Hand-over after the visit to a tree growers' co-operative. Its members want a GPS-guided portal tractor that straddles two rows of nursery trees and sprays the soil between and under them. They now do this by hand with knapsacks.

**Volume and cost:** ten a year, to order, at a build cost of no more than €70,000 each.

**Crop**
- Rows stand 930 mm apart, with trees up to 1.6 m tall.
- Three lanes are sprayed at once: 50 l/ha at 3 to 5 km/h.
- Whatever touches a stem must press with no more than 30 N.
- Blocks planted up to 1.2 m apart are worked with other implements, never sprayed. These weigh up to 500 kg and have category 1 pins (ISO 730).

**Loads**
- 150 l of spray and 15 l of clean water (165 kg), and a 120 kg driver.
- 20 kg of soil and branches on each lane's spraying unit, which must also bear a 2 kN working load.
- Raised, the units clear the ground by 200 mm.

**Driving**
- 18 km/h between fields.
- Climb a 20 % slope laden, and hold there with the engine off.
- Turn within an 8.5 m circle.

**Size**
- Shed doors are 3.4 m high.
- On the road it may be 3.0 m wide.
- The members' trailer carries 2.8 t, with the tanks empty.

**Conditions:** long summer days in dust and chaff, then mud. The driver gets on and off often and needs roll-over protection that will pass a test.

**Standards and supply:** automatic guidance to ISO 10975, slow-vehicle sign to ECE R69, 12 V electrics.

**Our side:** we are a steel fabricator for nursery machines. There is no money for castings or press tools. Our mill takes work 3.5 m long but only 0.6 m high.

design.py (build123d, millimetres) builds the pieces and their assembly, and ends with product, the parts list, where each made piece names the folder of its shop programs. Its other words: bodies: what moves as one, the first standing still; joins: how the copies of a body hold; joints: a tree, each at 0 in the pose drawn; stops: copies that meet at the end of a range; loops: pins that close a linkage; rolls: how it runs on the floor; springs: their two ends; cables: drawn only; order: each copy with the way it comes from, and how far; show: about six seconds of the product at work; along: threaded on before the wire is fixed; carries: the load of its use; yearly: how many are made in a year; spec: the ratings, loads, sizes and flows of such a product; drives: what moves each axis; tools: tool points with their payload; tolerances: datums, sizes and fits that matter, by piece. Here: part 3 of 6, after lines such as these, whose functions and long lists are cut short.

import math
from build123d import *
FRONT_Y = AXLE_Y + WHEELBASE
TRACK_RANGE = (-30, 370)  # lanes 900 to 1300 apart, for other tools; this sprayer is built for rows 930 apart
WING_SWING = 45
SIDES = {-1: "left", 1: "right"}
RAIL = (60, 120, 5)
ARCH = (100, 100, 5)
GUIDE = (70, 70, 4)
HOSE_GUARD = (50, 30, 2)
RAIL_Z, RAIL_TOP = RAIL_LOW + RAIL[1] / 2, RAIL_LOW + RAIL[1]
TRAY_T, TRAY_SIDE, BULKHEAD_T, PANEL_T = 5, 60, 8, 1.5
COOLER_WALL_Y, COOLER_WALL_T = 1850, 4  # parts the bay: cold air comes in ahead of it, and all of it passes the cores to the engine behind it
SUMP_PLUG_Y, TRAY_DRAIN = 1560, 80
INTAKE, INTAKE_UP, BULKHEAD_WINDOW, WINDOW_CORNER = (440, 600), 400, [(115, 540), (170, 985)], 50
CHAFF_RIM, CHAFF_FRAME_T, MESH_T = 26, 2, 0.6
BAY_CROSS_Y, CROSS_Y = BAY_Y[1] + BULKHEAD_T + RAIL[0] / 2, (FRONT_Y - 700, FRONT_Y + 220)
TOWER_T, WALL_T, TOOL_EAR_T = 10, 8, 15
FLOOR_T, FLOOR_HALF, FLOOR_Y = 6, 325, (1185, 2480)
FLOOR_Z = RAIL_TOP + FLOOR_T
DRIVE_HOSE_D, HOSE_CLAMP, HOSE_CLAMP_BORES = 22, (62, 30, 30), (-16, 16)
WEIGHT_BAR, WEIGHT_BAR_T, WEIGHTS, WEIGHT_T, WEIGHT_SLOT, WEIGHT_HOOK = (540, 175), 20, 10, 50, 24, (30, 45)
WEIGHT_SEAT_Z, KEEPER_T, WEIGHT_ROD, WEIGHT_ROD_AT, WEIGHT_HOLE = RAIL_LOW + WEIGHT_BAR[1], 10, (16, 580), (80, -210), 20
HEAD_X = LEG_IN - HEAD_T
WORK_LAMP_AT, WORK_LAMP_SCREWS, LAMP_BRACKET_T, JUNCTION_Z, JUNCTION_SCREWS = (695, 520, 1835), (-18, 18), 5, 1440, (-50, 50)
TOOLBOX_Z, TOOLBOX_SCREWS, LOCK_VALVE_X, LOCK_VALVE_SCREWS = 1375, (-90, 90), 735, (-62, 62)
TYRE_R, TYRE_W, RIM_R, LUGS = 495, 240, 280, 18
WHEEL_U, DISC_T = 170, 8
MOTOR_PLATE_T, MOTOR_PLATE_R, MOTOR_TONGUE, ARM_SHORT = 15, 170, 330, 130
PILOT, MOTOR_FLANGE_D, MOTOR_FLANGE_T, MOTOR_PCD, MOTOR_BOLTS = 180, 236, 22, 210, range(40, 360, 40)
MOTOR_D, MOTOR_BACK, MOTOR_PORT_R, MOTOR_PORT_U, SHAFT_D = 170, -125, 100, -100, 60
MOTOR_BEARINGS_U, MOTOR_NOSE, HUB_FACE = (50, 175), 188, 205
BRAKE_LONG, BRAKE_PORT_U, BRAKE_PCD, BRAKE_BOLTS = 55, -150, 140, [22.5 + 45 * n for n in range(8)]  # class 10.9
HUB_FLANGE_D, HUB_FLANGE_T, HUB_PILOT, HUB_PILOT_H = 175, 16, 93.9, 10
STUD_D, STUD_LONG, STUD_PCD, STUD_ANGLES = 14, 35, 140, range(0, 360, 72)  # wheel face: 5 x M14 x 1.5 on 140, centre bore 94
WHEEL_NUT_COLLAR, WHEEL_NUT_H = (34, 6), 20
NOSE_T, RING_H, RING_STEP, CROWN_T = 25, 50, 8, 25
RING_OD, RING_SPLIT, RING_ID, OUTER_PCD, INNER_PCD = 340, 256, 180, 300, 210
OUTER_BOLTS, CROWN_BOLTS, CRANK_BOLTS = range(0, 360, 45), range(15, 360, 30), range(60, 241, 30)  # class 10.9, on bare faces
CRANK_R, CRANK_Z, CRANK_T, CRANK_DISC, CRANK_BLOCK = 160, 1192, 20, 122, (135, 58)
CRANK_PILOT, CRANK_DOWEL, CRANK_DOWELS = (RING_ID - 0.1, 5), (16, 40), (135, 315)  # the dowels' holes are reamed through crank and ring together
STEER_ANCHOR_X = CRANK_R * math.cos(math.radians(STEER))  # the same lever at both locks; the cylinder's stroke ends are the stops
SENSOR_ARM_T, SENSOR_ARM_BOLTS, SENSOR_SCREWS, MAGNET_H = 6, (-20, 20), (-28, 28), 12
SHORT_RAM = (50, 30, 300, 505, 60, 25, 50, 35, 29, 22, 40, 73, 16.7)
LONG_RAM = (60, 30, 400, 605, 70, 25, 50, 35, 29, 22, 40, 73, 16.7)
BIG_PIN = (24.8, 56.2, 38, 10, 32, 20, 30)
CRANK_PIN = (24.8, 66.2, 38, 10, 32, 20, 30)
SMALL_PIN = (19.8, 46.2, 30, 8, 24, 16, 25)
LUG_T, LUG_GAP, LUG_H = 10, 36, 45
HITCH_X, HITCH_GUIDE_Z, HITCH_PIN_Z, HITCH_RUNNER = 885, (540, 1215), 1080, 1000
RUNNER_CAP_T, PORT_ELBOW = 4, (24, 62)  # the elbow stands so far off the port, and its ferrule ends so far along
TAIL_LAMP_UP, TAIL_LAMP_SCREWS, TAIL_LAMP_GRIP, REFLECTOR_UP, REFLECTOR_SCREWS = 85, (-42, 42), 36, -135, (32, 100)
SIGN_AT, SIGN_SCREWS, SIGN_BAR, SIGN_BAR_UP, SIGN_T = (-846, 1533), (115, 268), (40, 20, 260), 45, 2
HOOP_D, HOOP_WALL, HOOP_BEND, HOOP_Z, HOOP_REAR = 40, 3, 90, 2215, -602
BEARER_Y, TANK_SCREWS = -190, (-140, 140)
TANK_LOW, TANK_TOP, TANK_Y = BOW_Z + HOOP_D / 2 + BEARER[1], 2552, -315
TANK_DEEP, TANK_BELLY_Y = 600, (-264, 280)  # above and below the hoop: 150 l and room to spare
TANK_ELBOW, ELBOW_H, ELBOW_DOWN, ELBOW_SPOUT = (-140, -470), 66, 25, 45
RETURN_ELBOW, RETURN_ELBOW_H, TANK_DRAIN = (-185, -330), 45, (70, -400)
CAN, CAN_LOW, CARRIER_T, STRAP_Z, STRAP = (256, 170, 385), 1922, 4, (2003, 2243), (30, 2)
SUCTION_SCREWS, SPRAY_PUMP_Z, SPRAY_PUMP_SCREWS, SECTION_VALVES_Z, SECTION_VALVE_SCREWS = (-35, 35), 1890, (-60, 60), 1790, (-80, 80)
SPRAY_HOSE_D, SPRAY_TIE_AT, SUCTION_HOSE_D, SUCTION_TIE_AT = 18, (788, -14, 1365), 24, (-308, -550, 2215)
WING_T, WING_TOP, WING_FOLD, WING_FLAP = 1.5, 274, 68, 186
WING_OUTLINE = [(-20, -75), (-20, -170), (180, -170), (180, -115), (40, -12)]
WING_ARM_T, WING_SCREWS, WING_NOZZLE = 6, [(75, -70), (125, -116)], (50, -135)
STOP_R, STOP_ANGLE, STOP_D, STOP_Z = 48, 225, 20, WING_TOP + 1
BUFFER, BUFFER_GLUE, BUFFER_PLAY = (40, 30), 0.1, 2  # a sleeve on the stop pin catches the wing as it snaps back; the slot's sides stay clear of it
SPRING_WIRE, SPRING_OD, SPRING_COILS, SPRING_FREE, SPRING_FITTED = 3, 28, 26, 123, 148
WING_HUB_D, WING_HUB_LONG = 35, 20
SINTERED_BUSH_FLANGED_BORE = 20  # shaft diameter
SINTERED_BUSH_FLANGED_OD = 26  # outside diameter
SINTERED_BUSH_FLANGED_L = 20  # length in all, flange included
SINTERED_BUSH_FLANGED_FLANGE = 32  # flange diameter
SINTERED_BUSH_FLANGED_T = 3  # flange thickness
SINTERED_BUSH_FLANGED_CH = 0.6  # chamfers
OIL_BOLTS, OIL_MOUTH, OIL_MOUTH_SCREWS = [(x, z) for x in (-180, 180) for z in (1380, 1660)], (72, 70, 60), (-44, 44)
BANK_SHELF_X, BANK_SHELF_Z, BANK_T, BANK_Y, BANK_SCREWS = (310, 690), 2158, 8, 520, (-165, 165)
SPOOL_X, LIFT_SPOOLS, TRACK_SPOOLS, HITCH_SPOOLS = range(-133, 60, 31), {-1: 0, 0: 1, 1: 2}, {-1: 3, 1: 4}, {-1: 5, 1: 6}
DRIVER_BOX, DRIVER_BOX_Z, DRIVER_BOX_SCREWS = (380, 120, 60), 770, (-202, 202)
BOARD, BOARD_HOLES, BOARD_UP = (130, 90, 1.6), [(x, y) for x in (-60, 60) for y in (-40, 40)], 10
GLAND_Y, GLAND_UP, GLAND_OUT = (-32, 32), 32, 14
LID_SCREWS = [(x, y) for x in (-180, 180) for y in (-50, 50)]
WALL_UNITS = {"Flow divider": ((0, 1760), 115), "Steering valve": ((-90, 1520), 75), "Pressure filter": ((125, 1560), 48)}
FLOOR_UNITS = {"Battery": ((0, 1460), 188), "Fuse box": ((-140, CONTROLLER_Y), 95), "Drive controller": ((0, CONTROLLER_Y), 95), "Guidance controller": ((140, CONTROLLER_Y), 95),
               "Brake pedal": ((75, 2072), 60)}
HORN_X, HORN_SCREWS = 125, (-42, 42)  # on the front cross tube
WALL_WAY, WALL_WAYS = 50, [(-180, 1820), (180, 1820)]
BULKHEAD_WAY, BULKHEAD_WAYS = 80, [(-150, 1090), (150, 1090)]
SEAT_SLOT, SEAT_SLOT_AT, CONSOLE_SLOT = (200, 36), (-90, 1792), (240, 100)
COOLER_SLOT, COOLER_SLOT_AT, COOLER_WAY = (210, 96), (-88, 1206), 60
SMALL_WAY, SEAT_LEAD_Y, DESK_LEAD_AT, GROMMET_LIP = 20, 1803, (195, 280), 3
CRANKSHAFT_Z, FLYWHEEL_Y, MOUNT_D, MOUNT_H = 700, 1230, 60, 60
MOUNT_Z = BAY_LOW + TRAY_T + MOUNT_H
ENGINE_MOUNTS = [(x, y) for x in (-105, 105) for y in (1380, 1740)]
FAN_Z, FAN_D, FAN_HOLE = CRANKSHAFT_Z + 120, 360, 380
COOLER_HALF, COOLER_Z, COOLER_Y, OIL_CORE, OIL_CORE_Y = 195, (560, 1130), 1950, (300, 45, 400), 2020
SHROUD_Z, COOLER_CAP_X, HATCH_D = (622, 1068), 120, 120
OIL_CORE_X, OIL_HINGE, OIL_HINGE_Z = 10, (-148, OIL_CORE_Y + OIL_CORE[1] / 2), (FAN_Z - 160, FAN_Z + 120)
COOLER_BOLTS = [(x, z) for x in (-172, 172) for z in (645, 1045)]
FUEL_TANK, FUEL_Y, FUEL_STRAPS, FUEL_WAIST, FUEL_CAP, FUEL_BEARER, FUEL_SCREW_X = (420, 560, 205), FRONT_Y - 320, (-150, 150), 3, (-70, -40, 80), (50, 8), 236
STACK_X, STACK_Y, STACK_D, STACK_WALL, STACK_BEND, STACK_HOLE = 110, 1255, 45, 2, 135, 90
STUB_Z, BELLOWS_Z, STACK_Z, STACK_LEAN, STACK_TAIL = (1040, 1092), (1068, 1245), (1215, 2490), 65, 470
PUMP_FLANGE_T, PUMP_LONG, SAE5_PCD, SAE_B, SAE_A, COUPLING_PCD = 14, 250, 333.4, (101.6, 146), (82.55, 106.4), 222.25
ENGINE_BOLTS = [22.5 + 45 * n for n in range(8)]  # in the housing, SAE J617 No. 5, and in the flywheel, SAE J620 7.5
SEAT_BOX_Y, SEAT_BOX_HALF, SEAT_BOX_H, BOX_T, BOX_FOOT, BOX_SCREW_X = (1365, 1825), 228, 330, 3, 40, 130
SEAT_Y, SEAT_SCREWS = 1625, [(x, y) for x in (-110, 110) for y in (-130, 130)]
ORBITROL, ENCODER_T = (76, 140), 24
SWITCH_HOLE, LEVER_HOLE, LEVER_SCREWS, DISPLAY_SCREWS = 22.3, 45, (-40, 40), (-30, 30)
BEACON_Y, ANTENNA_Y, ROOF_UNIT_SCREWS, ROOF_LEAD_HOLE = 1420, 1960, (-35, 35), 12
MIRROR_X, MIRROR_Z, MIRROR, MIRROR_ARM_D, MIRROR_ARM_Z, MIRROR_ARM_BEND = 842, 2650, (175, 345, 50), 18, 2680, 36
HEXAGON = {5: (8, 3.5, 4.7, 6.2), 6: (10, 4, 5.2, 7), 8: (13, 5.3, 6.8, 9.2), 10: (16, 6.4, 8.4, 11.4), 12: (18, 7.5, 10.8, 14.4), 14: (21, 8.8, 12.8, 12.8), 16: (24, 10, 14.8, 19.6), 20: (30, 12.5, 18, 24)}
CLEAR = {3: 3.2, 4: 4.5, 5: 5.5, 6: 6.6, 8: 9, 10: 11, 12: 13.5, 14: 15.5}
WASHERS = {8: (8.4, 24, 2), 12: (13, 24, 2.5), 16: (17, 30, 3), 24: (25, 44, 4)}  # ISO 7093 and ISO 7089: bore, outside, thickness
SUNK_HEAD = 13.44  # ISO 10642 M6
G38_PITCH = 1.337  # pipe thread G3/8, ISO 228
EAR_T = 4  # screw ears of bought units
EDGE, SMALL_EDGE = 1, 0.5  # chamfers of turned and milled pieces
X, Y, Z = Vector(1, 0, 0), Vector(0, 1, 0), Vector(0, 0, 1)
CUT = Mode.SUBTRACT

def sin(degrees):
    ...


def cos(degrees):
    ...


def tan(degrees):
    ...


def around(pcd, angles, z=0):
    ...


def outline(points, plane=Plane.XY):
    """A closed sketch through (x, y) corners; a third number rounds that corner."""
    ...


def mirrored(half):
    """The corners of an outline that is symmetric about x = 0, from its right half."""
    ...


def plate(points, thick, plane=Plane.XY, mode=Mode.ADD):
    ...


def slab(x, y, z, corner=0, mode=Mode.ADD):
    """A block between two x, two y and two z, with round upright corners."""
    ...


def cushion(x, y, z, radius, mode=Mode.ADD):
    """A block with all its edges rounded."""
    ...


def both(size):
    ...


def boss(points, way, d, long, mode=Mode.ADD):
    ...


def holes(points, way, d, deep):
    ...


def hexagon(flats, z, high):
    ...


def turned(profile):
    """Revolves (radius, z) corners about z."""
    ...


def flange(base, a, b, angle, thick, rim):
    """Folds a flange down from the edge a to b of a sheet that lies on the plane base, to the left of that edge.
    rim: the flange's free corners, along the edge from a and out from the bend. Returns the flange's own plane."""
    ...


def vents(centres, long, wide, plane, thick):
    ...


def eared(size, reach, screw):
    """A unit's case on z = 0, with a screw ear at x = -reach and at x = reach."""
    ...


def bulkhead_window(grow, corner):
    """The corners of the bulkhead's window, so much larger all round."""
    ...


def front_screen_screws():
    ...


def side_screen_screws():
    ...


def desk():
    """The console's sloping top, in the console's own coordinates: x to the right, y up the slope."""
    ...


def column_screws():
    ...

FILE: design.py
def make_wing_spring():
    with BuildPart() as spring:
        boss([(0, 0)], Z, SPRING_OD, SPRING_FITTED)
        holes([(0, 0)], Z, SPRING_OD - 2 * SPRING_WIRE, SPRING_FITTED)
    return spring.part


def make_wing_arm():
    short = math.degrees(BUFFER_PLAY / STOP_R)
    with BuildPart() as arm:
        plate([(12, 68, 12), (-32, 52, 12), (-70, -25, 30), (-54, -81, 45), (36, -81, 30), (124, -146, 15), (156, -108, 15)], WING_ARM_T)
        with BuildSketch():
            SlotArc(CenterArc((0, 0), STOP_R, STOP_ANGLE + short, WING_SWING - 2 * short), BUFFER[0] + 2 * BUFFER_PLAY)
        extrude(amount=WING_ARM_T, mode=CUT)
        holes([(0, 0)], Z, WING_HUB_D + 0.2, WING_ARM_T)
        holes(WING_SCREWS, Z, 6, WING_ARM_T)
    return arm.part


def make_wing_hub():
    r, bore = WING_HUB_D / 2, SINTERED_BUSH_FLANGED_OD / 2
    with BuildPart() as hub:
        turned([(bore + SMALL_EDGE, 0), (r - SMALL_EDGE, 0), (r, SMALL_EDGE), (r, WING_HUB_LONG), (bore, WING_HUB_LONG), (bore, SMALL_EDGE)])
    return hub.part


def make_right_wing():
    corners = [Vector(*p) for p in WING_OUTLINE]
    ways = [(b - a).normalized() for a, b in zip(corners, corners[1:])]
    with BuildPart() as wing:
        plate(WING_OUTLINE, WING_T)
        for k in (1, 2, 3):  # rear, outer and leading flap; they flare to meet at the corners
            flare = [WING_FLAP * cos(WING_FOLD) * tan(ways[i].get_angle(ways[i + 1]) / 2) if 0 < i < 3 else 0 for i in (k - 1, k)]
            a, b = corners[k] + ways[k], corners[k + 1] - ways[k]
            flange(Plane.XY, a, b, WING_FOLD, WING_T, [(-flare[0], WING_FLAP, 10), ((b - a).length + flare[1], WING_FLAP, 10)])
        holes(WING_SCREWS, Z, CLEAR[6], WING_T)
        holes([WING_NOZZLE], Z, 12.5, WING_T)
    return wing.part


def make_left_wing():
    with BuildPart() as wing:
        add(make_right_wing())
        mirror(about=Plane.YZ, mode=Mode.REPLACE)
    return wing.part


def make_driver_board():
    with BuildPart() as board:
        slab(both(BOARD[0]), both(BOARD[1]), (0, BOARD[2]))
        holes(BOARD_HOLES, Z, CLEAR[3], BOARD[2])
    return board.part


# Bought units, drawn to their outside sizes. Their tapped holes: thread, mouths, way in, depth

FOOT_DOWN = MOUNT_Z - CRANKSHAFT_Z

TAPPED = {
    "Wheel motor": [(10, around(BRAKE_PCD, BRAKE_BOLTS, MOTOR_BACK), Z, 20)],
    "Slewing ring outer": [(12, around(OUTER_PCD, OUTER_BOLTS), -Z, 30)],
    "Slewing ring inner": [(12, around(INNER_PCD, CRANK_BOLTS, -RING_STEP), -Z, 26), (12, around(INNER_PCD, CROWN_BOLTS, -RING_H), Z, 30)],
    "Engine": [(10, [(x, y - FLYWHEEL_Y, FOOT_DOWN) for x, y in ENGINE_MOUNTS], Z, 20), (10, [(x, 0, z) for x, z, _ in around(SAE5_PCD, ENGINE_BOLTS)], Y, 22),
               (8, [(x, 55, z) for x, z, _ in around(COUPLING_PCD, ENGINE_BOLTS)], Y, 14)],
    "Pump flange": [(12, [(s * SAE_B[1] / 2, -PUMP_FLANGE_T, 0) for s in SIDES], Y, PUMP_FLANGE_T + 4)],
    "Drive pump": [(10, [(0, -PUMP_LONG, s * SAE_A[1] / 2) for s in SIDES], Y, 18)],
    "Cooler": [(8, [(x, COOLER_WALL_Y + COOLER_WALL_T - COOLER_Y, z) for x, z in COOLER_BOLTS], Y, 16)],
    "Rubber mount": [(10, [(0, 0, -MOUNT_H)], Z, 18)],
    "Seat": [(8, [(x, y, 0) for x, y in SEAT_SCREWS], Z, 16)],
    "Beacon base": [(6, [(x, 0, 0) for x in ROOF_UNIT_SCREWS], Z, 12)],
    "GPS antenna": [(6, [(x, 0, 0) for x in ROOF_UNIT_SCREWS], Z, 12)],
    "Work lamp": [(6, [(0, y, 0) for y in WORK_LAMP_SCREWS], Z, 10)],
    "Spray tank": [(8, [(x, BEARER_Y - TANK_Y, 0) for x in TANK_SCREWS], Z, 12)],
    "Suction valve": [(6, [(0, 0, z) for z in SUCTION_SCREWS], Y, 14)],
    "Driver box": [(4, [(x, y, DRIVER_BOX[2] - 4) for x, y in LID_SCREWS], -Z, 12), (3, [(x, y, BOARD_UP) for x, y in BOARD_HOLES], -Z, 7)],
}
STUDDED = {  # male threads: diameter, pitch, from, to
    "Rubber mount": (10, 1.5, (0, 0, 0), (0, 0, 16)),
    "Sensor magnet": (8, 1.25, (0, 0, 0), (0, 0, -10)),
    "Nozzle holder": (10, 1.5, (0, 0, 0), (0, 0, 20)),
    "Drain plug": (12, 1.75, (0, 0, 0), (0, 0, -12)),
    "Grease nipple": (6, 1, (0, 0, 0), (0, 0, -5.5)),
    "Port elbow": (SHORT_RAM[12], G38_PITCH, (0, 0, 0), (0, 0, -10)),
    "Wing nozzle": (12, 1.75, (0, 0, 0), (0, 0, 12)),
    "Stop button": (22, 1.5, (0, 0, 0), (0, 0, -14)),
    "Panel switch": (22, 1.5, (0, 0, 0), (0, 0, -14)),
    "Key switch": (22, 1.5, (0, 0, 0), (0, 0, -14)),
}


def tapped(unit):
    for d, mouths, way, deep in TAPPED[unit]:
        holes(mouths, way, d, deep)


def stud(unit):
    d, _, start, end = STUDDED[unit]
    boss([start], Vector(end) - Vector(start), d, math.dist(start, end))


def make_bolt(d, long):
    with BuildPart() as bolt:
        hexagon(HEXAGON[d][0], 0, HEXAGON[d][1])
        boss([(0, 0)], -Z, d, long)
    return bolt.part


def make_cap_screw(d, long):
    head, key = {3: (5.5, 2.5), 4: (7, 3)}[d]
    with BuildPart() as screw:
        boss([(0, 0)], Z, head, d)
        boss([(0, 0)], -Z, d, long)
        with BuildSketch(Plane.XY.offset(d)):
            RegularPolygon(key / 2, 6, major_radius=False)
        extrude(amount=-0.55 * d, mode=CUT)
    return screw.part


def make_pad_screw():
    with BuildPart() as screw:
        turned([(0, 0), (SUNK_HEAD / 2, 0), (3, 3 - SUNK_HEAD / 2), (3, -16), (0, -16)])
        with BuildSketch():
            RegularPolygon(2, 6, major_radius=False)
        extrude(amount=-2.5, mode=CUT)
    return screw.part


def make_crank_dowel():
    with BuildPart() as dowel:
        boss([(0, 0)], Z, *CRANK_DOWEL)
        chamfer(dowel.edges().filter_by(GeomType.CIRCLE), 1.6)
    return dowel.part


def make_drain_plug():
    with BuildPart() as plug:
        boss([(0, 0)], Z, 22, 3)
        hexagon(15, 3, 7)
        stud("Drain plug")
    return plug.part


def make_grease_nipple():
    with BuildPart() as nipple:
        hexagon(9, 0, 12.5)
        boss([(0, 0, 8.5)], X, 4, 10)
        boss([(9.5, 0, 8.5)], X, 6.5, 4)
        stud("Grease nipple")
    return nipple.part


def make_hose_clamp():
    long, wide, high = HOSE_CLAMP
    with BuildPart() as clamp:
        slab(both(long), both(wide), (0, high), 4)
        holes([(x, -wide / 2, high / 2) for x in HOSE_CLAMP_BORES], Y, DRIVE_HOSE_D, wide)
        holes([(0, 0)], Z, CLEAR[6], high)
    return clamp.part


def make_port_elbow():
    off, along = PORT_ELBOW
    with BuildPart() as elbow:
        hexagon(22, 0, 8)
        boss([(0, 0)], Z, 16, off)
        cushion(both(19), both(19), (off - 10, off + 10), 4)
        with BuildSketch(Plane(origin=(14, 0, off), x_dir=Y, z_dir=X)) as nut:
            RegularPolygon(11, 6, major_radius=False)
        extrude(nut.sketch, amount=16)
        boss([(0, 0, off)], X, 16, along)
        stud("Port elbow")
    return elbow.part


def make_weight_rod():
    with BuildPart() as rod:
        boss([(0, 0)], -Z, *WEIGHT_ROD)
    return rod.part


def make_side_mesh():
    with BuildPart() as mesh:
        slab(both(INTAKE[0] + 2 * CHAFF_RIM), both(INTAKE[1] + 2 * CHAFF_RIM), (0, MESH_T), 20)
        holes(side_screen_screws(), Z, CLEAR[6], MESH_T)
    return mesh.part


def make_front_mesh():
    with BuildPart() as mesh:
        plate(bulkhead_window(CHAFF_RIM, 20), MESH_T)
        holes(front_screen_screws(), Z, CLEAR[6], MESH_T)
    return mesh.part


def hexagon_nut(d, flats, high, over=0):
    with BuildPart() as nut:
        hexagon(flats, 0, high)
        if over > high:
            boss([(0, 0)], Z, 0.93 * flats, over)
        holes([(0, 0)], Z, d, max(high, over))
    return nut.part


def make_nut(d):
    return hexagon_nut(d, HEXAGON[d][0], *HEXAGON[d][2:])


def make_thin_nut():
    return hexagon_nut(12, 18, 6)


def make_jam_nut():
    return hexagon_nut(8, 13, 4)


def make_panel_nut():
    return hexagon_nut(22, 27, 5)


def make_washer(thread):
    bore, outside, thick = WASHERS[thread]
    with BuildPart() as washer:
        boss([(0, 0)], Z, outside, thick)
        holes([(0, 0)], Z, bore, thick)
    return washer.part


def ram_eye(size, x, way):
    pin, d, wide, neck = size[5:9]
    boss([(x, -wide / 2, 0)], Y, d, wide)
    slab(sorted((x, x + way * neck)), both(wide), both(0.8 * d))
    holes([(x, -wide / 2, 0)], Y, pin + 0.05, wide)


def ram_ports(size):
    """The two oil ports, along the cylinder from its rear pin."""
    closed, neck, base, gland = size[3], size[8], size[9], size[11]
    return (neck + base + 4, closed - neck - 12 - gland)


def make_ram_barrel(size):
    bore, rod, _, closed, outside, _, _, _, neck, base, _, gland, port = size
    front = closed - neck - 12
    with BuildPart() as barrel:
        boss([(neck, 0, 0)], X, outside, front - neck)
        chamfer(barrel.edges().filter_by(GeomType.CIRCLE), 2)
        boss([(x, 0, 0) for x in ram_ports(size)], Z, port + 8, outside / 2 + 10)
        holes([(x, 0, outside / 2 + 10) for x in ram_ports(size)], -Z, port, 12)
        holes([(neck + base, 0, 0)], X, bore, front - gland - neck - base)
        holes([(front - gland, 0, 0)], X, rod + 0.1, gland)
        ram_eye(size, 0, 1)
    return barrel.part


def make_ram_rod(size):
    bore, d, _, closed, _, _, _, _, neck, base, piston = size[:11]
    with BuildPart() as rod:
        boss([(neck + base, 0, 0)], X, bore - 0.1, piston)
        boss([(neck + base, 0, 0)], X, d, closed - 2 * neck - base + 2)
        ram_eye(size, closed, -1)
    return rod.part


def make_wheel_motor():
    r, pilot = MOTOR_D / 2, PILOT / 2 - 0.05
    with BuildPart() as motor:
        turned([(0, MOTOR_BACK), (r, MOTOR_BACK), (r, -78), (r + 4, -76), (r + 4, -42), (r, -40), (r, -MOTOR_FLANGE_T), (MOTOR_FLANGE_D / 2, -MOTOR_FLANGE_T), (MOTOR_FLANGE_D / 2, 0),
                (pilot, 0), (pilot, MOTOR_PLATE_T), (76, MOTOR_PLATE_T + 8), (64, MOTOR_NOSE), (0, MOTOR_NOSE)])
        slab((60, MOTOR_PORT_R), both(92), (MOTOR_PORT_U - 19, MOTOR_PORT_U + 19), 4)  # port block
        holes([(MOTOR_PORT_R, y, MOTOR_PORT_U) for y in (-24, 24)], -X, 26, 14)
        holes(around(MOTOR_PCD, MOTOR_BOLTS), -Z, CLEAR[12], MOTOR_FLANGE_T)
        holes([(0, 0, MOTOR_BACK)], Z, SHAFT_D + 0.1, MOTOR_NOSE - MOTOR_BACK)
        holes([(0, 0, -78)], Z, 140.1, 40)  # cylinder block in its cam ring
        holes([(0, 0, u - 10.05) for u in MOTOR_BEARINGS_U], Z, 110.1, 20.1)
        tapped("Wheel motor")
    return motor.part


def make_motor_shaft():
    with BuildPart() as shaft:
        boss([(0, 0, MOTOR_BACK - 30)], Z, SHAFT_D, HUB_FACE - MOTOR_BACK + 30)
        boss([(0, 0, MOTOR_BACK - 30)], Z, 110, 24)  # the brake's disc pack
        boss([(0, 0, -77.9)], Z, 140, 39.8)
        boss([(0, 0, u - 10) for u in MOTOR_BEARINGS_U], Z, 110, 20)
        boss([(0, 0, HUB_FACE)], -Z, HUB_FLANGE_D, HUB_FLANGE_T)
        boss([(0, 0, HUB_FACE)], Z, HUB_PILOT, HUB_PILOT_H)
        boss(around(STUD_PCD, STUD_ANGLES, HUB_FACE), Z, STUD_D, STUD_LONG)
    return shaft.part


def make_wheel_brake():
    r, end = MOTOR_D / 2, MOTOR_BACK - BRAKE_LONG
    with BuildPart() as brake:
        turned([(0, end), (r - 6, end), (r, end + 6), (r, MOTOR_BACK - 2), (r - 2, MOTOR_BACK), (0, MOTOR_BACK)])
        holes(around(BRAKE_PCD, BRAKE_BOLTS, end), Z, CLEAR[10], BRAKE_LONG)
        boss([(r - 10, 0, BRAKE_PORT_U)], X, 22, MOTOR_PORT_R - r + 10)  # release port
        holes([(0, 0, MOTOR_BACK)], -Z, 112, 31)
    return brake.part


def make_wheel_nut():
    with BuildPart() as nut:
        boss([(0, 0)], Z, *WHEEL_NUT_COLLAR)
        hexagon(21, 0, WHEEL_NUT_H)
        holes([(0, 0)], Z, STUD_D, WHEEL_NUT_H)
    return nut.part


def make_rim():
    disc = HUB_FACE - WHEEL_U
    with BuildPart() as rim:
        outside = [(RIM_R + 22, 106), (RIM_R + 22, 101), (RIM_R, 101), (RIM_R, 62), (RIM_R - 24, 50)]
        inside = [(RIM_R - 29, 54), (RIM_R - 5, 66), (RIM_R - 5, 106)]
        turned([(r, -z) for r, z in outside] + outside[::-1] + inside[::-1] + [(r, -z) for r, z in inside])
        turned([(47, disc), (115, disc), (212, 5), (RIM_R - 27, 5), (RIM_R - 27, 5 + DISC_T), (214, 5 + DISC_T), (117, disc + DISC_T), (47, disc + DISC_T)])
        holes(around(STUD_PCD, STUD_ANGLES, disc), Z, 16, DISC_T)
        holes(around(340, range(45, 360, 90)), Z, 56, 60)
    return rim.part


def make_tyre():
    half, carcass = TYRE_W / 2, TYRE_R - 32
    skin = [(RIM_R, 101), (RIM_R + 22, 101), (375, half, 90), (carcass - 4, half - 14)]
    air = [(RIM_R - 1, 80), (RIM_R + 25, 82), (375, half - 16), (carcass - 22, half - 28)]
    with BuildPart() as bar:
        plate([(-40, -8), (-14, -14), (66, half - 6), (36, half - 6)], 70, Plane.YZ.offset(TYRE_R - 70))
        Cylinder(TYRE_R, 2 * TYRE_W, rotation=(0, 0, 180), mode=Mode.INTERSECT)
        split(bisect_by=Plane(origin=(TYRE_R - 16, 50, half - 6), z_dir=(1, 0.1, 0.5)), keep=Keep.BOTTOM)
    with BuildPart() as tyre:
        turned(skin + [(r, -z, *c) for r, z, *c in skin[::-1]])
        with PolarLocations(0, LUGS):
            add([bar.part, bar.part.mirror(Plane.XY).rotate(Axis.Z, 180 / LUGS)])
        revolve(outline(air + [(r, -z) for r, z in air[::-1]], Plane.XZ), Axis.Z, mode=CUT)
    return tyre.part


def make_left_tyre():
    """Mounted on its rim the other way round, so that its chevrons lead as the others' do."""
    with BuildPart() as tyre:
        add(make_tyre())
        mirror(about=Plane.XZ, mode=Mode.REPLACE)
    return tyre.part


def make_slewing_ring_outer():
    race = RING_SPLIT / 2 + 0.1
    with BuildPart() as ring:
        turned([(race, 0), (RING_OD / 2, 0), (RING_OD / 2, RING_STEP - RING_H), (race, RING_STEP - RING_H), (race, -32), (race + 7, -25), (race, -18)])
        tapped("Slewing ring outer")
    return ring.part


def make_slewing_ring_inner():
    race = RING_SPLIT / 2
    with BuildPart() as ring:
        turned([(RING_ID / 2, -RING_STEP), (race, -RING_STEP), (race, -18), (race + 7, -25), (race, -32), (race, -RING_H), (RING_ID / 2, -RING_H)])
        tapped("Slewing ring inner")
    return ring.part


def make_front_weight():
    """Its hook lies on the bar's top edge; the origin is on the bar's back."""
    (thick, deep), bar = WEIGHT_HOOK, WEIGHT_BAR_T
    slot = bar - WEIGHT_SLOT
    with BuildPart() as weight:
        plate([(bar, 0), (slot, 0), (slot, -deep, 8), (slot - thick, -deep, 15), (slot - thick, 55, 25), (70, 90, 40), (410, 90, 60), (410, -250, 90), (bar, -250, 20)], WEIGHT_T)
        vents([(210, 40)], 130, 40, Plane.XY, WEIGHT_T)  # handle
        holes([WEIGHT_ROD_AT], Z, WEIGHT_HOLE, WEIGHT_T)
    return weight.part


def make_angle_sensor():
    reach = RAIL_TOP + SENSOR_ARM_T - CRANK_Z - CRANK_T - MAGNET_H - 2
    with BuildPart() as sensor:
        eared((36, 36, 18), SENSOR_SCREWS[1], 6)
        boss([(0, 0)], -Z, 28, reach)
    return sensor.part


def make_sensor_magnet():
    with BuildPart() as magnet:
        hexagon(24, 0, MAGNET_H)
        stud("Sensor magnet")
    return magnet.part


def make_engine():
    with BuildPart() as engine:
        boss([(0, 0, 0)], Y, 356, 90)  # flywheel housing, SAE 5
        holes([(0, 0, 0)], Y, 314.3, 55)
        slab(both(220), (90, 560), (-120, 170), 15)  # block
        slab(both(170), (110, 540), (-215, -120), 25)  # sump
        slab(both(190), (110, 550), (170, 260), 10)  # head
        cushion(both(130), (130, 530), (240, 315), 18)  # rocker cover
        for y in sorted({y for _, y in ENGINE_MOUNTS}):
            slab(both(270), (y - FLYWHEEL_Y - 30, y - FLYWHEEL_Y + 30), (FOOT_DOWN, -195), 8)
        boss([(0, SUMP_PLUG_Y - FLYWHEEL_Y, -215)], -Z, 24, 12)  # drain plug
        slab((-160, -110), (330, 500), (20, 150), 8)  # injection pump with the governor's actuator, on the cool side
        boss([(110, 230, -30)], X, 76, 70)  # oil filter
        boss([(130, 150, 205)], Y, 56, 340)  # exhaust manifold
        slab((90, 150), (200, 440), (190, 240))
        boss([(0, 560, 0)], Y, 130, 30)  # crank pulley
        boss([(0, 560, FAN_Z - CRANKSHAFT_Z)], Y, 90, 40)  # water pump
        tapped("Engine")
    return engine.part


def make_starter():
    with BuildPart() as starter:
        boss([(-152, 90, 30)], Y, 80, 190)
        boss([(-152, 90, 85)], Y, 46, 110)
    return starter.part


def make_alternator():
    with BuildPart() as alternator:
        boss([(-158, 430, 225)], Y, 112, 130)
        boss([(-158, 560, 225)], Y, 60, 30)
        slab((-130, -95), (450, 530), (205, 245))
    return alternator.part


def make_fan_belt():
    with BuildPart() as belt:
        for grow, mode in ((6, Mode.ADD), (0.1, CUT)):
            with BuildSketch(Plane.XZ.offset(-581)) as loop:
                for x, z, d in ((0, 0, 130), (0, 120, 90), (-158, 225, 60)):  # crank, water pump, alternator
                    with Locations((x, z)):
                        Circle(d / 2 + grow)
                make_hull()
            extrude(loop.sketch, amount=12, mode=mode)
    return belt.part


def make_air_cleaner():
    with BuildPart() as cleaner:
        boss([(-205, 45, 280)], X, 125, 225)
        slab((-40, 15), (15, 75), (178, 240))
        boss([(-120, 45, 300)], Y, 45, 150)
    return cleaner.part


def make_silencer():
    with BuildPart() as silencer:
        boss([(140, -15, 312)], Y, 110, 525)  # in its insulating jacket
        slab((115, 150), (290, 350), (240, 275))
        stub = [(STACK_X, STACK_Y - FLYWHEEL_Y, STUB_Z[1] - CRANKSHAFT_Z)]
        boss(stub, -Z, STACK_D, STUB_Z[1] - STUB_Z[0])
        holes(stub, -Z, STACK_D - 2 * STACK_WALL, STUB_Z[1] - STUB_Z[0])
    return silencer.part


def make_exhaust_bellows():
    r, long = STACK_D / 2, BELLOWS_Z[1] - BELLOWS_Z[0]
    with BuildPart() as bellows:
        turned([(r, 0), (r + 2, 0), (r + 2, 3), (r + 5, 3), (r + 5, 21), (r + 2, 21), (r + 2, 32), (r + 11, 40), (r + 11, long - 44), (r + 2, long - 36), (r + 2, long - 24), (r + 5, long - 24),
                (r + 5, long - 6), (r + 2, long - 6), (r + 2, long), (r, long)])
    return bellows.part


def make_engine_fan():
    with BuildPart() as fan:
        boss([(0, 0)], Z, 100, 36)
        for a in range(0, 360, 60):
            plate([(40, -18), (FAN_D / 2 - 4, -45, 15), (FAN_D / 2 - 4, 45, 15), (40, 18)], 4, Plane(origin=(0, 0, 18), x_dir=(cos(a), sin(a)), z_dir=Vector(sin(a), -cos(a)) * sin(20) + Z * cos(20)))
    return fan.part


def make_coupling():
    with BuildPart() as coupling:
        boss([(0, 55, 0)], -Y, 241.3, 10)  # SAE 7.5 flywheel
        boss([(0, 45, 0)], -Y, 70, 35)
        holes([(0, 55, 0)], -Y, 22.3, 45)
        holes(TAPPED["Engine"][2][1], -Y, CLEAR[8], 10)
    return coupling.part


def make_pump_flange():
    with BuildPart() as adapter:
        boss([(0, 0, 0)], -Y, 356, PUMP_FLANGE_T)
        boss([(0, 0, 0)], Y, 314.2, 4)
        holes([(0, 4, 0)], -Y, SAE_B[0], PUMP_FLANGE_T + 4)
        holes(TAPPED["Engine"][1][1], -Y, CLEAR[10], PUMP_FLANGE_T)
        tapped("Pump flange")
    return adapter.part


def make_drive_pump():
    with BuildPart() as pump:
        plate(mirrored([(30, -62, 20), (92, -18, 14), (92, 18, 14), (30, 62, 20)]), 16, Plane.XZ)  # SAE B flange
        cushion(both(114), (-PUMP_LONG, -10), both(150), 8)
        slab(both(100), (-170, -80), (70, 125), 6)  # electric control
        boss([(-95, -125, 102)], X, 40, 190)  # its two coils
        boss([(0, 0, 0)], Y, SAE_B[0] - 0.1, 9)
        boss([(0, 0, 0)], Y, 22.2, 56)
        holes([(s * SAE_B[1] / 2, 0, 0) for s in SIDES], -Y, 14, 16)
        holes([(0, -PUMP_LONG, 0)], Y, SAE_A[0], 8)
        tapped("Drive pump")
    return pump.part


def make_gear_pump():
    with BuildPart() as pump:
        plate(mirrored([(14, -66, 10), (48, -20, 20), (48, 20, 20), (14, 66, 10)]), 12, Plane.XZ)  # SAE A flange
        for y in (-82, -160):
            cushion(both(90), (y, y + 74), both(78), 10)
        boss([(0, 6, 0)], -Y, 70, 120)
        boss([(0, 0, 0)], Y, SAE_A[0] - 0.1, 6)
        holes([(0, 0, s * SAE_A[1] / 2) for s in SIDES], -Y, CLEAR[10], 12)
    return pump.part


def make_rubber_mount():
    with BuildPart() as mount:
        r = MOUNT_D / 2
        turned([(0, 0), (r, 0), (r, -5), (r - 6, -MOUNT_H / 2, 40), (r, 5 - MOUNT_H), (r, -MOUNT_H), (0, -MOUNT_H)])
        stud("Rubber mount")
        tapped("Rubber mount")
    return mount.part


def make_cooler():
    (low, high), (x, y), catch = COOLER_Z, (OIL_HINGE[0], OIL_HINGE[1] - COOLER_Y), OIL_CORE_X + OIL_CORE[0] / 2
    wall = COOLER_WALL_Y + COOLER_WALL_T - COOLER_Y
    with BuildPart() as cooler:
        for z in (low, high - 55):
            cushion(both(2 * COOLER_HALF), both(90), (z, z + 55), 8)
        slab(both(2 * COOLER_HALF - 4), both(70), (low + 50, high - 50))  # water core
        slab(both(2 * COOLER_HALF), (wall, -35), SHROUD_Z)  # fan shroud
        slab(both(2 * COOLER_HALF - 8), (wall + 20, -35), (SHROUD_Z[0] + 4, SHROUD_Z[1] - 4), mode=CUT)
        holes([(0, wall, FAN_Z)], Y, FAN_HOLE, 20)
        for z in OIL_HINGE_Z:
            slab((x - 7, x + 7), (30, y + 7), (z - 8, z), 3)  # hinge arm and pin
            boss([(x, y, z)], Z, 8, 40)
            slab((catch, catch + 12), (30, y - 8), (z, z + 30), 3)  # toggle latch
        boss([(COOLER_CAP_X, 0, high)], Z, 50, 18)
        boss([(0, 0, low)], -Z, 18, 25)  # drain cock
        tapped("Cooler")
    return cooler.part


def make_oil_core():
    (wide, deep, tall), (x, y) = OIL_CORE, OIL_HINGE
    with BuildPart() as core:
        slab((OIL_CORE_X - wide / 2, OIL_CORE_X + wide / 2), (y - deep, y), (FAN_Z - tall / 2, FAN_Z + tall / 2), 6)
        for z in OIL_HINGE_Z:
            slab((x - 7, x + 20), (y - 14, y + 7), (z, z + 36), 5)  # knuckle
            holes([(x, y, z)], Z, 8.1, 36)
    return core.part


def make_fuel_tank():
    (wide, long, high), (x, y, cap), waist = FUEL_TANK, FUEL_CAP, FUEL_WAIST
    with BuildPart() as band:
        slab(both(wide), both(STRAP[0] + 1), (0, high))
        plate(mirrored([(wide / 2 - waist, 0), (wide / 2 - waist, high - waist, 22)]), STRAP[0] + 1, Plane.XZ.offset(-(STRAP[0] + 1) / 2), CUT)
    with BuildPart() as tank:
        cushion(both(wide), both(long), (0, high), 25)
        with Locations(*[(0, at) for at in FUEL_STRAPS]):  # the straps lie in two waists
            add(band.part, mode=CUT)
        boss([(x, y, high)], Z, cap - 16, 35)
        boss([(x, y, high + 35)], Z, cap, 25)
        cushion(both(wide - 16), both(long - 12), (6, high - 8), 20, CUT)
    return tank.part


def make_return_filter():
    with BuildPart() as unit:
        eared((70, 70, 40), OIL_MOUTH_SCREWS[1], 6)
        boss([(0, 0)], -Z, OIL_MOUTH[2] - 2, 100)  # the element lifts out under the sleeves
    return unit.part


def make_oil_filler():
    with BuildPart() as unit:
        eared((66, 66, 8), OIL_MOUTH_SCREWS[1], 6)
        boss([(0, 0)], Z, 64, 50)
        boss([(0, 0)], -Z, OIL_MOUTH[2] - 10, 80)
    return unit.part


def make_level_switch():
    with BuildPart() as unit:
        eared((66, 66, 8), OIL_MOUTH_SCREWS[1], 6)
        boss([(0, 0)], Z, 30, 25)
        boss([(0, 0)], -Z, 12, 120)
        boss([(0, 0, -85)], -Z, 40, 28)  # float
    return unit.part


def make_flow_divider():
    with BuildPart() as unit:
        eared((200, 110, 100), WALL_UNITS["Flow divider"][1], 8)
        boss([(x, 0, 100) for x in (-50, 0, 50)], Z, 36, 55)  # coils of lock, speed range and brake release
    return unit.part


def make_steering_valve():
    with BuildPart() as unit:
        eared((120, 110, 70), WALL_UNITS["Steering valve"][1], 8)
        slab(both(46), both(80), (70, 120), 4)  # ISO 4401 size 03
        boss([(0, -95, 97)], Y, 42, 190)
        boss([(42, 25, 70)], Z, 30, 50)  # coil of the isolating valve, which its spring shuts
    return unit.part


def make_pressure_filter():
    with BuildPart() as unit:
        eared((70, 70, 80), WALL_UNITS["Pressure filter"][1], 8)
        boss([(0, -35, 42)], -Y, 62, 150)
    return unit.part


def make_valve_bank():
    with BuildPart() as bank:
        eared((300, 90, 60), BANK_SCREWS[1], 8)
        slab((70, 150), both(100), (0, 112), 10)  # inlet section with its relief valve
        boss([(x, -50, z) for x in (92, 128) for z in (40, 85)], -Y, 26, 8)
        boss([(x, 37, 60) for x in SPOOL_X], Z, 12, 20)  # a flow regulator in each section
        for y in both(60):
            boss([(150, y, 30)], X, 24, 26)  # nuts of the tie rods
        boss([(150, 0, 80)], X, 30, 18)
    return bank.part


def make_valve_coils():
    with BuildPart() as coils:
        slab((-148, 68), both(60), (60, 72))
        boss([(x, 0, 72) for x in SPOOL_X], Z, 28, 55)  # seven spools
        boss([(x, 0, 127) for x in SPOOL_X], Z, 7, 75)  # hand levers
        boss([(x, 0, 195) for x in SPOOL_X], Z, 18, 24)
    return coils.part


def make_lock_valve():
    with BuildPart() as unit:
        eared((100, 60, 62), LOCK_VALVE_SCREWS[1], 6)
        boss([(-62, 0, 42)], X, 28, 124)
    return unit.part


def make_battery():
    with BuildPart() as battery:
        eared((353, 175, 175), FLOOR_UNITS["Battery"][1], 6)  # EN 50342 L5
        boss([(x, 55, 175) for x in (-145, 145)], Z, 18, 15)
    return battery.part


def make_controller():
    with BuildPart() as unit:
        eared((165, 115, 38), FLOOR_UNITS["Drive controller"][1], 6)
        for y in range(-45, 46, 15):
            slab((-70, 10), (y - 2, y + 2), (38, 46))  # cooling ribs
        slab((30, 65), both(90), (38, 60), 5)  # sealed plug
    return unit.part


def make_fuse_box():
    with BuildPart() as unit:
        eared((165, 115, 60), FLOOR_UNITS["Fuse box"][1], 6)
        boss([(-45, 0, 60)], Z, 45, 15)
        slab((-70, -20), both(12), (75, 95), 3)  # isolator
    return unit.part


def make_junction_box():
    with BuildPart() as unit:
        eared((78, 70, 45), JUNCTION_SCREWS[1], 6)
        boss([(-39, y, 25) for y in (-20, 20)], -X, 16, 16)
    return unit.part


def make_toolbox():
    with BuildPart() as box:
        eared((150, 170, 190), TOOLBOX_SCREWS[1], 8)
        slab((55, 78), both(178), (8, 194), 4)  # lid
    return box.part


def make_driver_box():
    long, wide, high = DRIVER_BOX
    with BuildPart() as box:
        eared((long, wide, high - 4), DRIVER_BOX_SCREWS[1], 6)
        slab(both(long - 8), both(wide - 8), (3, high), 6, CUT)
        boss([(x, y, 3) for x, y in LID_SCREWS], Z, 14, high - 7)
        boss([(x, y, 3) for x, y in BOARD_HOLES], Z, 7, BOARD_UP - 3)
        for s in SIDES:
            glands = [(s * (long / 2 - 4), y, GLAND_UP) for y in GLAND_Y]
            boss(glands, s * X, 20, GLAND_OUT + 4)
            holes(glands, s * X, 10, GLAND_OUT + 4)
        tapped("Driver box")
    return box.part


def make_driver_box_lid():
    with BuildPart() as lid:
        slab(both(DRIVER_BOX[0]), both(DRIVER_BOX[1]), (0, 4), DRIVER_BOX[1] / 12)
        holes(LID_SCREWS, Z, CLEAR[4], 4)
    return lid.part


def make_seat():
    with BuildPart() as seat:
        slab(both(280), both(320), (0, 80), 20)  # suspension
        cushion(both(450), (-220, 240), (75, 165), 35)
        with Locations(Location((0, -190, 140), (8, 0, 0))):
            with BuildPart(mode=Mode.PRIVATE) as back:
                cushion(both(440), both(90), (0, 480), 35)
            add(back.part)
        tapped("Seat")
    return seat.part


def make_steering_unit():
    with BuildPart() as unit:
        slab(both(156), both(120), (0, 6), 15)
        boss([(0, 0)], -Z, 40, ENCODER_T)
        slab(both(ORBITROL[0]), both(ORBITROL[0]), (-ENCODER_T - ORBITROL[1], -ENCODER_T), 14)
        turned([(0, 6), (36, 6), (24, 50), (24, 200), (0, 200)])
        holes([(0, 0, 200)], -Z, 20.1, 120)
        holes(column_screws(), Z, CLEAR[8], 6)
        boss([(-20, 0, 150)], -X, 14, 125)  # stalk for indicators and horn
    return unit.part


def make_column_encoder():
    with BuildPart() as encoder:
        slab(both(ORBITROL[0]), both(ORBITROL[0]), (-ENCODER_T, 0), 14)
        slab((0, 49), both(20), (-ENCODER_T, -8), 3)  # plug
        holes([(0, 0)], -Z, 40.1, ENCODER_T)
    return encoder.part


def make_steering_wheel():
    with BuildPart() as wheel:
        boss([(0, 0, 80.1)], Z, 20, 125)
        boss([(0, 0, 200.1)], Z, 70, 45)
        turned([(152, 217, 9), (178, 217, 9), (178, 243, 9), (152, 243, 9)])
        for a in (30, 150, 270):
            plate([(20, -18), (160, -10), (160, 10), (20, 18)], 6, Plane(origin=(0, 0, 227), x_dir=(cos(a), sin(a)), z_dir=Z))
    return wheel.part


def make_drive_lever():
    with BuildPart() as lever:
        eared((60, 60, 8), LEVER_SCREWS[1], 6)
        turned([(0, -45), (21, -45), (21, 8), (26, 8), (9, 50), (9, 70), (17, 80), (19, 150, 12), (0, 155)])
    return lever.part


def make_hand_throttle():
    with BuildPart() as lever:
        eared((56, 50, 22), LEVER_SCREWS[1], 6)
        turned([(0, -40), (20, -40), (20, 0), (4, 0), (4, 60), (13, 62, 4), (13, 84, 8), (0, 86)])
    return lever.part


def make_brake_pedal():
    with BuildPart() as pedal:
        eared((90, 100, 14), FLOOR_UNITS["Brake pedal"][1], 6)
        plate([(-48, 14), (-30, 14), (72, 100, 4), (63, 111, 4), (-48, 26)], 80, Plane.YZ.offset(-40))
        boss([(0, 25, 14)], Z, 30, 50)
    return pedal.part


def make_horn():
    with BuildPart() as horn:
        eared((60, 50, 12), HORN_SCREWS[1], 6)
        boss([(0, 0, 12)], Z, 44, 20)
        boss([(0, -15, 32)], Z, 70, 18)
    return horn.part


def blind_grommet(d, thick):
    r = d / 2
    with BuildPart() as plug:
        turned([(0, 0), (r - 4, 0), (r - 4, -2), (r + 1.5, -2), (r + 1.5, 0), (r, 0), (r, thick), (r + 5, thick), (r + 3, thick + 3), (0, thick + 3)])
    return plug.part


def make_floor_plug():
    return blind_grommet(HATCH_D, FLOOR_T)


def make_tray_plug():
    return blind_grommet(TRAY_DRAIN, TRAY_T)


def make_display():
    with BuildPart() as display:
        eared((36, 36, 70), DISPLAY_SCREWS[1], 6)
        cushion(both(170), (-12, 24), (65, 185), 8)
        slab(both(140), (-13, -11), (82, 170), mode=CUT)
    return display.part


def make_stop_button():
    with BuildPart() as button:
        turned([(0, -45), (10, -45), (10, 0), (14.75, 0), (14.75, 11), (9, 11), (9, 20), (20, 20), (20, 39, 9), (0, 39)])
        stud("Stop button")
    return button.part


def make_key_switch():
    with BuildPart() as switch:
        turned([(0, -45), (10, -45), (10, 0), (14.75, 0), (14.75, 11), (0, 11)])
        slab(both(22), both(3), (11, 40))
        stud("Key switch")
    return switch.part


def make_panel_switch():
    with BuildPart() as switch:
        turned([(0, -45), (10, -45), (10, 0), (14.75, 0), (14.75, 11), (12, 11), (12, 16), (0, 16)])
        slab(both(8), both(28), (16, 28), 3)
        stud("Panel switch")
    return switch.part


def make_beacon_base():
    with BuildPart() as base:
        turned([(0, 0), (56, 0), (50, 28), (0, 28)])
        tapped("Beacon base")
    return base.part


def make_beacon():
    with BuildPart() as dome:
        turned([(0, 28), (50, 28), (49, 118, 40), (0, 118)])
    return dome.part


def make_gps_antenna():
    with BuildPart() as antenna:
        turned([(0, 0), (60, 0), (90, 18), (90, 30), (60, 68, 40), (0, 72)])
        tapped("GPS antenna")
    return antenna.part


def make_mirror():
    wide, high, deep = MIRROR
    with BuildPart() as housing:
        slab(both(wide), both(high), (20, 20 + deep), 35)
        fillet(housing.edges().group_by(Axis.Z)[0], 22)
        slab(both(wide - 20), both(high - 20), (14 + deep, 20 + deep), 26, CUT)
        slab(both(40), (-80, -30), (-18, 22), 4)  # clamp
        holes([(0, -80, 0)], Y, MIRROR_ARM_D, 50)
    return housing.part


def make_mirror_glass():
    wide, high, deep = MIRROR
    with BuildPart() as glass:
        slab(both(wide - 24), both(high - 24), (14 + deep, 17 + deep), 24)
    return glass.part


def make_work_lamp():
    with BuildPart() as lamp:
        slab(both(76), both(72), (0, 48), 12)
        slab(both(64), both(60), (45, 48), 8, CUT)
        tapped("Work lamp")
    return lamp.part


def make_tail_lamp():
    with BuildPart() as lamp:
        plate([(-56, 18), (-56, -58, 28), (56, -58, 28), (56, 18)], 47)
        holes([(x, 0) for x in TAIL_LAMP_SCREWS], Z, CLEAR[4], 47)
        holes([(x, 0, TAIL_LAMP_GRIP) for x in TAIL_LAMP_SCREWS], Z, 9, 47)
    return lamp.part


def make_indicator():
    with BuildPart() as lens:
        plate([(-56, 18), (56, 18), (56, 55, 24), (-56, 55, 24)], 47)
    return lens.part


def make_reflector():
    with BuildPart() as reflector:
        plate([(-76, 0, 10), (76, 0, 10), (0, 76 * tan(60), 10)], 8)  # ECE R3 class IIIA
        holes([(0, z) for z in REFLECTOR_SCREWS], Z, CLEAR[4], 8)
    return reflector.part


def make_sign():
    with BuildPart() as sign:
        plate(mirrored([(154, 0, 6), (208, 54 * tan(60), 6), (54, 208 * tan(60), 6)]), SIGN_T)  # ECE R69
        holes([(0, z) for z in SIGN_SCREWS], Z, CLEAR[8], SIGN_T)
    return sign.part


def tank_body(inset):
    shoulder, top = HOOP_Z + HOOP_D / 2 - TANK_LOW + inset, TANK_TOP - TANK_LOW - inset
    with BuildPart() as upper:
        slab(both(560 - 2 * inset), both(TANK_DEEP - 2 * inset), (shoulder, top), 85 - inset)
        fillet(upper.edges().group_by(Axis.Z)[-1], 70 - inset)
    with BuildPart() as body:
        slab(both(490 - 2 * inset), (TANK_BELLY_Y[0] + inset, TANK_BELLY_Y[1] - inset), (inset and 16, shoulder), 75 - inset)
        fillet(body.edges().group_by(Axis.Z)[0], 65 - inset)
        add(upper.part)
    return body.part

def make_spray_tank():
    with BuildPart() as tank:
        add(tank_body(0))
        add(tank_body(5), mode=CUT)
        holes([(0, -60, TANK_TOP - TANK_LOW)], -Z, 200, 6)
        holes([(TANK_ELBOW[0], TANK_ELBOW[1] - TANK_Y, TANK_TOP - TANK_LOW)], -Z, 21, 6)
        holes([(RETURN_ELBOW[0], RETURN_ELBOW[1] - TANK_Y, TANK_TOP - TANK_LOW)], -Z, 17, 6)
        holes([(TANK_DRAIN[0], TANK_DRAIN[1] - TANK_Y)], Z, 20, 16)
        tapped("Spray tank")
    return tank.part


def make_tank_lid():
    with BuildPart() as lid:
        turned([(0, -14), (100, -14), (100, 0), (125, 0), (125, 22, 8), (70, 40, 100), (0, 44)])
    return lid.part


def make_tank_elbow():
    with BuildPart() as elbow:
        turned([(0, 0), (20, 0), (20, 10), (14, 10), (14, ELBOW_H + 16, 6), (0, ELBOW_H + 16)])
        boss([(0, 0, ELBOW_H)], Vector(-cos(ELBOW_DOWN), 0, -sin(ELBOW_DOWN)), 22, ELBOW_SPOUT)
        dip = TANK_TOP - TANK_LOW - 26
        boss([(0, 0)], -Z, 20, dip)  # dip tube
        holes([(0, 0)], -Z, 16, dip)
    return elbow.part


def make_return_elbow():
    down = TANK_TOP - TANK_LOW - 60
    with BuildPart() as elbow:
        turned([(0, 0), (18, 0), (18, 8), (12, 8), (12, RETURN_ELBOW_H + 14, 5), (0, RETURN_ELBOW_H + 14)])
        boss([(0, 0, RETURN_ELBOW_H)], Y, 14, 40)
        boss([(0, 0)], -Z, 16, down)  # its down-pipe ends in a venturi jet that sweeps the floor
        boss([(-10, 0, -down)], X, 24, 70)
        holes([(0, 0, RETURN_ELBOW_H)], -Z, 10, down + RETURN_ELBOW_H)
        holes([(0, 40, RETURN_ELBOW_H)], -Y, 9, 40)
        holes([(60, 0, -down)], -X, 12, 66)
    return elbow.part


def make_drain_cock():
    with BuildPart() as cock:
        turned([(0, 16), (10, 16), (10, 0), (18, 0), (18, -32), (11, -32), (11, -45), (0, -45)])
        slab((-30, 8), (-26, -17), (-22, -10), 3)
    return cock.part


def make_water_can():
    wide, deep, high = CAN
    with BuildPart() as can:
        cushion(both(wide), both(deep), (0, high), 25)
        cushion((-105, -15), both(40), (high - 20, high + 32), 14)  # handle
        boss([(65, 0, high - 5)], Z, 48, 33)
        for x in (-60, -20, 20, 60):  # ribs round the lower edge
            cushion((x - 5, x + 5), both(deep - 2), (2, 45), 4)
        cushion(both(wide - 5), both(deep - 5), (2.5, high - 2.5), 23, CUT)
    return can.part


def make_can_cap():
    with BuildPart() as cap:
        turned([(0, 0), (29, 0), (29, 26, 4), (0, 26)])
    return cap.part


def make_suction_valve():
    with BuildPart() as valve:
        slab(both(30), (0, 16), both(90))
        boss([(-25, 36, 0)], X, 44, 140)
        boss([(85, 36, 0)], -Z, 56, 85)  # strainer
        holes([(85, 8, -46)], Y, 12, 12)
        tapped("Suction valve")
    return valve.part


def make_valve_lever():
    with BuildPart() as lever:
        slab((28, 92), (0, 8), (-62, -30), 3)
        boss([(85, 8, -46)], Y, 12, 12)
    return lever.part


def make_spray_pump():
    with BuildPart() as pump:
        eared((80, 70, 12), SPRAY_PUMP_SCREWS[1], 5)
        boss([(0, -100, 50)], Y, 80, 130)
        slab(both(88), (30, 95), (8, 94), 10)
    return pump.part


def make_section_valves():
    with BuildPart() as valves:
        eared((135, 70, 50), SECTION_VALVE_SCREWS[1], 5)
        boss([(x, 0, 50) for x in (-45, 0, 45)], Z, 40, 60)  # three coils
        slab((8, 52), (-80, -30), (3, 47), 6)  # bypass, relief valve and flow meter
    return valves.part


def make_dosing_valve():
    with BuildPart() as valve:
        boss([(30, -58, 47)], Z, 24, 8)
        boss([(30, -58, 55)], Z, 38, 48)  # proportional coil
    return valve.part


def make_nozzle_holder():
    with BuildPart() as holder:
        turned([(0, 0), (12, 0), (12, -22), (16, -22), (16, -72), (11, -72), (11, -92), (0, -92)])
        boss([(-26, 0, -36)], X, 12, 52)
        boss([(0, 0, -52)], -Y, 28, 30)  # anti-drip valve
        stud("Nozzle holder")
    return holder.part


def make_nozzle_cap():
    with BuildPart() as cap:
        turned([(0, -92), (17, -92), (17, -112), (8, -114), (6, -126), (0, -126)])
        slab(both(52), both(5), (-110, -94))
    return cap.part


def make_wing_nozzle():
    with BuildPart() as nozzle:
        turned([(0, 0), (13, 0), (13, -22), (16, -22), (16, -38), (6, -42), (5, -50), (0, -50)])
        stud("Wing nozzle")
        boss([(0, 0, 12)], Z, 8, 8)
    return nozzle.part


def make_sintered_bush_flanged_bush():
    with BuildPart() as bush:
        with Locations((0, 0, SINTERED_BUSH_FLANGED_T - SINTERED_BUSH_FLANGED_L)):
            Cylinder(SINTERED_BUSH_FLANGED_OD / 2, SINTERED_BUSH_FLANGED_L, align=(Align.CENTER, Align.CENTER, Align.MIN))
        Cylinder(SINTERED_BUSH_FLANGED_FLANGE / 2, SINTERED_BUSH_FLANGED_T, align=(Align.CENTER, Align.CENTER, Align.MIN))
        Cylinder(SINTERED_BUSH_FLANGED_BORE / 2, 3 * SINTERED_BUSH_FLANGED_L, mode=Mode.SUBTRACT)
        rims = bush.edges().filter_by(GeomType.CIRCLE).group_by(Axis.Z)
        chamfer(rims[0] + rims[-1], SINTERED_BUSH_FLANGED_CH)
    return bush.part


def make_tube_plug():
    (wide, high, wall), head, deep = HOSE_GUARD, 5, 17
    with BuildPart() as plug:
        slab(both(wide), both(high), (0, head), 2 * wall)
        fillet(plug.edges().group_by(Axis.Z)[-1], 2)
        slab(both(wide - 2 * wall - 2.4), both(high - 2 * wall - 2.4), (-deep, 0), 1)
        for z in range(-15, 0, 4):  # ribs
            slab(both(wide - 2 * wall), both(high - 2 * wall), (z, z + 1), wall)
        slab(both(wide - 2 * wall - 5.6), both(high - 2 * wall - 5.6), (-deep, 0), mode=CUT)
    return plug.part


def grommet(long, wide, thick):
    """A rubber edge for a hole or slot in a sheet that lies between z = 0 and z = thick; its small lip is pushed through."""
    with BuildPart() as rubber:
        for grow, z, high, mode in ((GROMMET_LIP / 2, -2, 2, Mode.ADD), (0, 0, thick, Mode.ADD), (GROMMET_LIP, thick, 2, Mode.ADD), (-GROMMET_LIP, -2, thick + 4, CUT)):
            with BuildSketch(Plane.XY.offset(z)):
                if long > wide:
                    SlotOverall(long + 2 * grow, wide + 2 * grow)
                else:
                    Circle(wide / 2 + grow)
            extrude(amount=high, mode=mode)
    return rubber.part


def make_small_grommet():
    return grommet(SMALL_WAY, SMALL_WAY, BOX_T)


def make_wall_grommet():
    return grommet(WALL_WAY, WALL_WAY, WALL_T)


def make_bulkhead_grommet():
    return grommet(BULKHEAD_WAY, BULKHEAD_WAY, BULKHEAD_T)


def make_harness_edging():
    return grommet(*SEAT_SLOT, FLOOR_T)


def make_console_edging():
    return grommet(*CONSOLE_SLOT, FLOOR_T)


def make_cooler_grommet():
    return grommet(COOLER_WAY, COOLER_WAY, COOLER_WALL_T)


def make_cooler_edging():
    return grommet(*COOLER_SLOT, COOLER_WALL_T)


def short_tie(hose):
    with BuildPart() as tie:
        boss([(0, 0, -6.5)], Z, hose + 2.4, 13)
        slab((0, hose / 2 + 14), both(1.2), both(13))  # tail
        holes([(0, 0, -6.5)], Z, hose, 13)
    return tie.part


def make_spray_hose_tie():
    return short_tie(SPRAY_HOSE_D)


def make_suction_hose_tie():
    return short_tie(SUCTION_HOSE_D)


def make_hose_tie():
    half, r, hoses = ARCH[0] / 2, 2 * ARCH[2], 26
    with BuildPart() as tie:
        for grow, mode in ((1.5, Mode.ADD), (0, CUT)):
            slab((-half - grow, half + grow), (-half - hoses - grow, half + grow), both(13), r + grow, mode)
    return tie.part


# Assembly

places, bodies, joins = {}, {"tractor": []}, []


def on(origin, z=Z, x=None):
    """The place at origin whose z, and x, point the given ways."""
    return Plane(origin=origin, z_dir=z, x_dir=x or (X if abs(Vector(z).X) < 0.99 else Y)).location


def radial(angle):
    """The way from an axle, so many degrees up from straight ahead."""
    return Vector(0, cos(angle), sin(angle))


def numbers(vector):
    return [round(v, 3) + 0 for v in vector]


class Bench:
    """A unit that is built aside: it places its copies and notes their body, their joins and their order."""

    def __init__(self, name, body="tractor"):
        self.name, self.body, self.steps = name, body, []

    def copy(self, piece, place, body=None, **joined):
        places.setdefault(piece, []).append(place if isinstance(place, Location) else Pos(place))
        name = f"{piece}-{len(places[piece])}"
        bodies.setdefault(body or self.body, []).append(name)
        for kind, others in joined.items():
            joins.extend([name, other, kind] for other in ([others] if isinstance(others, str) else others))
        return name

    def step(self, names, way=None, travel=60):
        step = {"put": names}
        if isinstance(way, list):
            step["path"] = [numbers(move) for move in way]
        elif isinstance(way, str):
            step["in_place"] = way
        elif way is not None:
            step.update({"from": numbers(way), "travel": travel})
        self.steps.append(step)
        return names

    def put(self, piece, place, way=None, travel=60, body=None, **joined):
        return self.step([self.copy(piece, place, body, **joined)], way, travel)[0]

    def fit(self, unit, way=None, travel=60):
        self.steps.append({"group": unit.name, "steps": unit.steps})
        self.step(["@" + unit.name], way, travel)

    def bolts(self, size, points, way, body=None, kind="Bolt", travel=0):
        """Those that go into tapped holes are set with medium thread locker."""
        self.step([self.copy(f"{kind} {size}", on(p, way), body) for p in points], way, travel or int(size.split("x")[1]) + 2)

    def nuts(self, size, points, way, body=None):
        self.step([self.copy(f"Nut {size}", on(p, way), body) for p in points], way, 32)

    def eared(self, piece, place, reach, size, travel=60, bolt_travel=0):
        """A unit with two screw ears, screwed down."""
        plane = Plane(place)
        name = self.put(piece, place, plane.z_dir, travel)
        self.bolts(size, [plane.from_local_coords((s * reach, 0, EAR_T)) for s in SIDES], plane.z_dir, travel=bolt_travel)
        return name

    def lugs(self, piece, foot, up, axis, thick, gap, to):
        for start in (gap / 2, -gap / 2 - thick):
            self.put(piece, on(Vector(foot) + axis * start, axis, up.cross(axis)), up, weld=to)

    def pin(self, size, centre, way, body=None):
        """A shoulder pin through a pair of lugs, its head toward way, and its nut."""
        grip = size[1]
        head = Vector(centre) + way * math.floor(grip) / 2
        self.put({BIG_PIN: "Big pin", CRANK_PIN: "Crank pin", SMALL_PIN: "Small pin"}[size], on(head, way), way, grip + size[6] + 2, body)
        self.nuts(f"M{size[5]}", [head - way * grip], -way, body)

    def ram(self, name, size, rear, front, ports, way, travel, fixed, moving):
        """A cylinder between two pins; returns its barrel and its rod."""
        along = (Vector(front) - Vector(rear)).normalized()
        barrel = self.copy(name + " barrel", on(rear, ports, along), fixed)
        rod = self.copy(name + " rod", on(Vector(front) - along * size[3], ports, along), moving)
        return self.step([barrel, rod], way, travel)


TRACK_PIN_X = HEAD_X - LUG_H
TRACK_ANCHOR_X = TRACK_PIN_X - LONG_RAM[3] + TRACK_RANGE[0]
STEER_Z = CRANK_Z + CRANK_T + LUG_GAP / 2
STEER_ANCHOR, STEER_PIN = Vector(STEER_ANCHOR_X, CROSS_Y[0] + RAIL[0] / 2 + LUG_H, STEER_Z), Vector(CRANK_R, FRONT_Y, STEER_Z)
HITCH_RAM_X = HITCH_X - GUIDE[0] / 2 - LUG_H
CONSOLE_PLACE = on((0, 0, FLOOR_Z), X, Y)
DESK = Plane(CONSOLE_PLACE * desk().location)
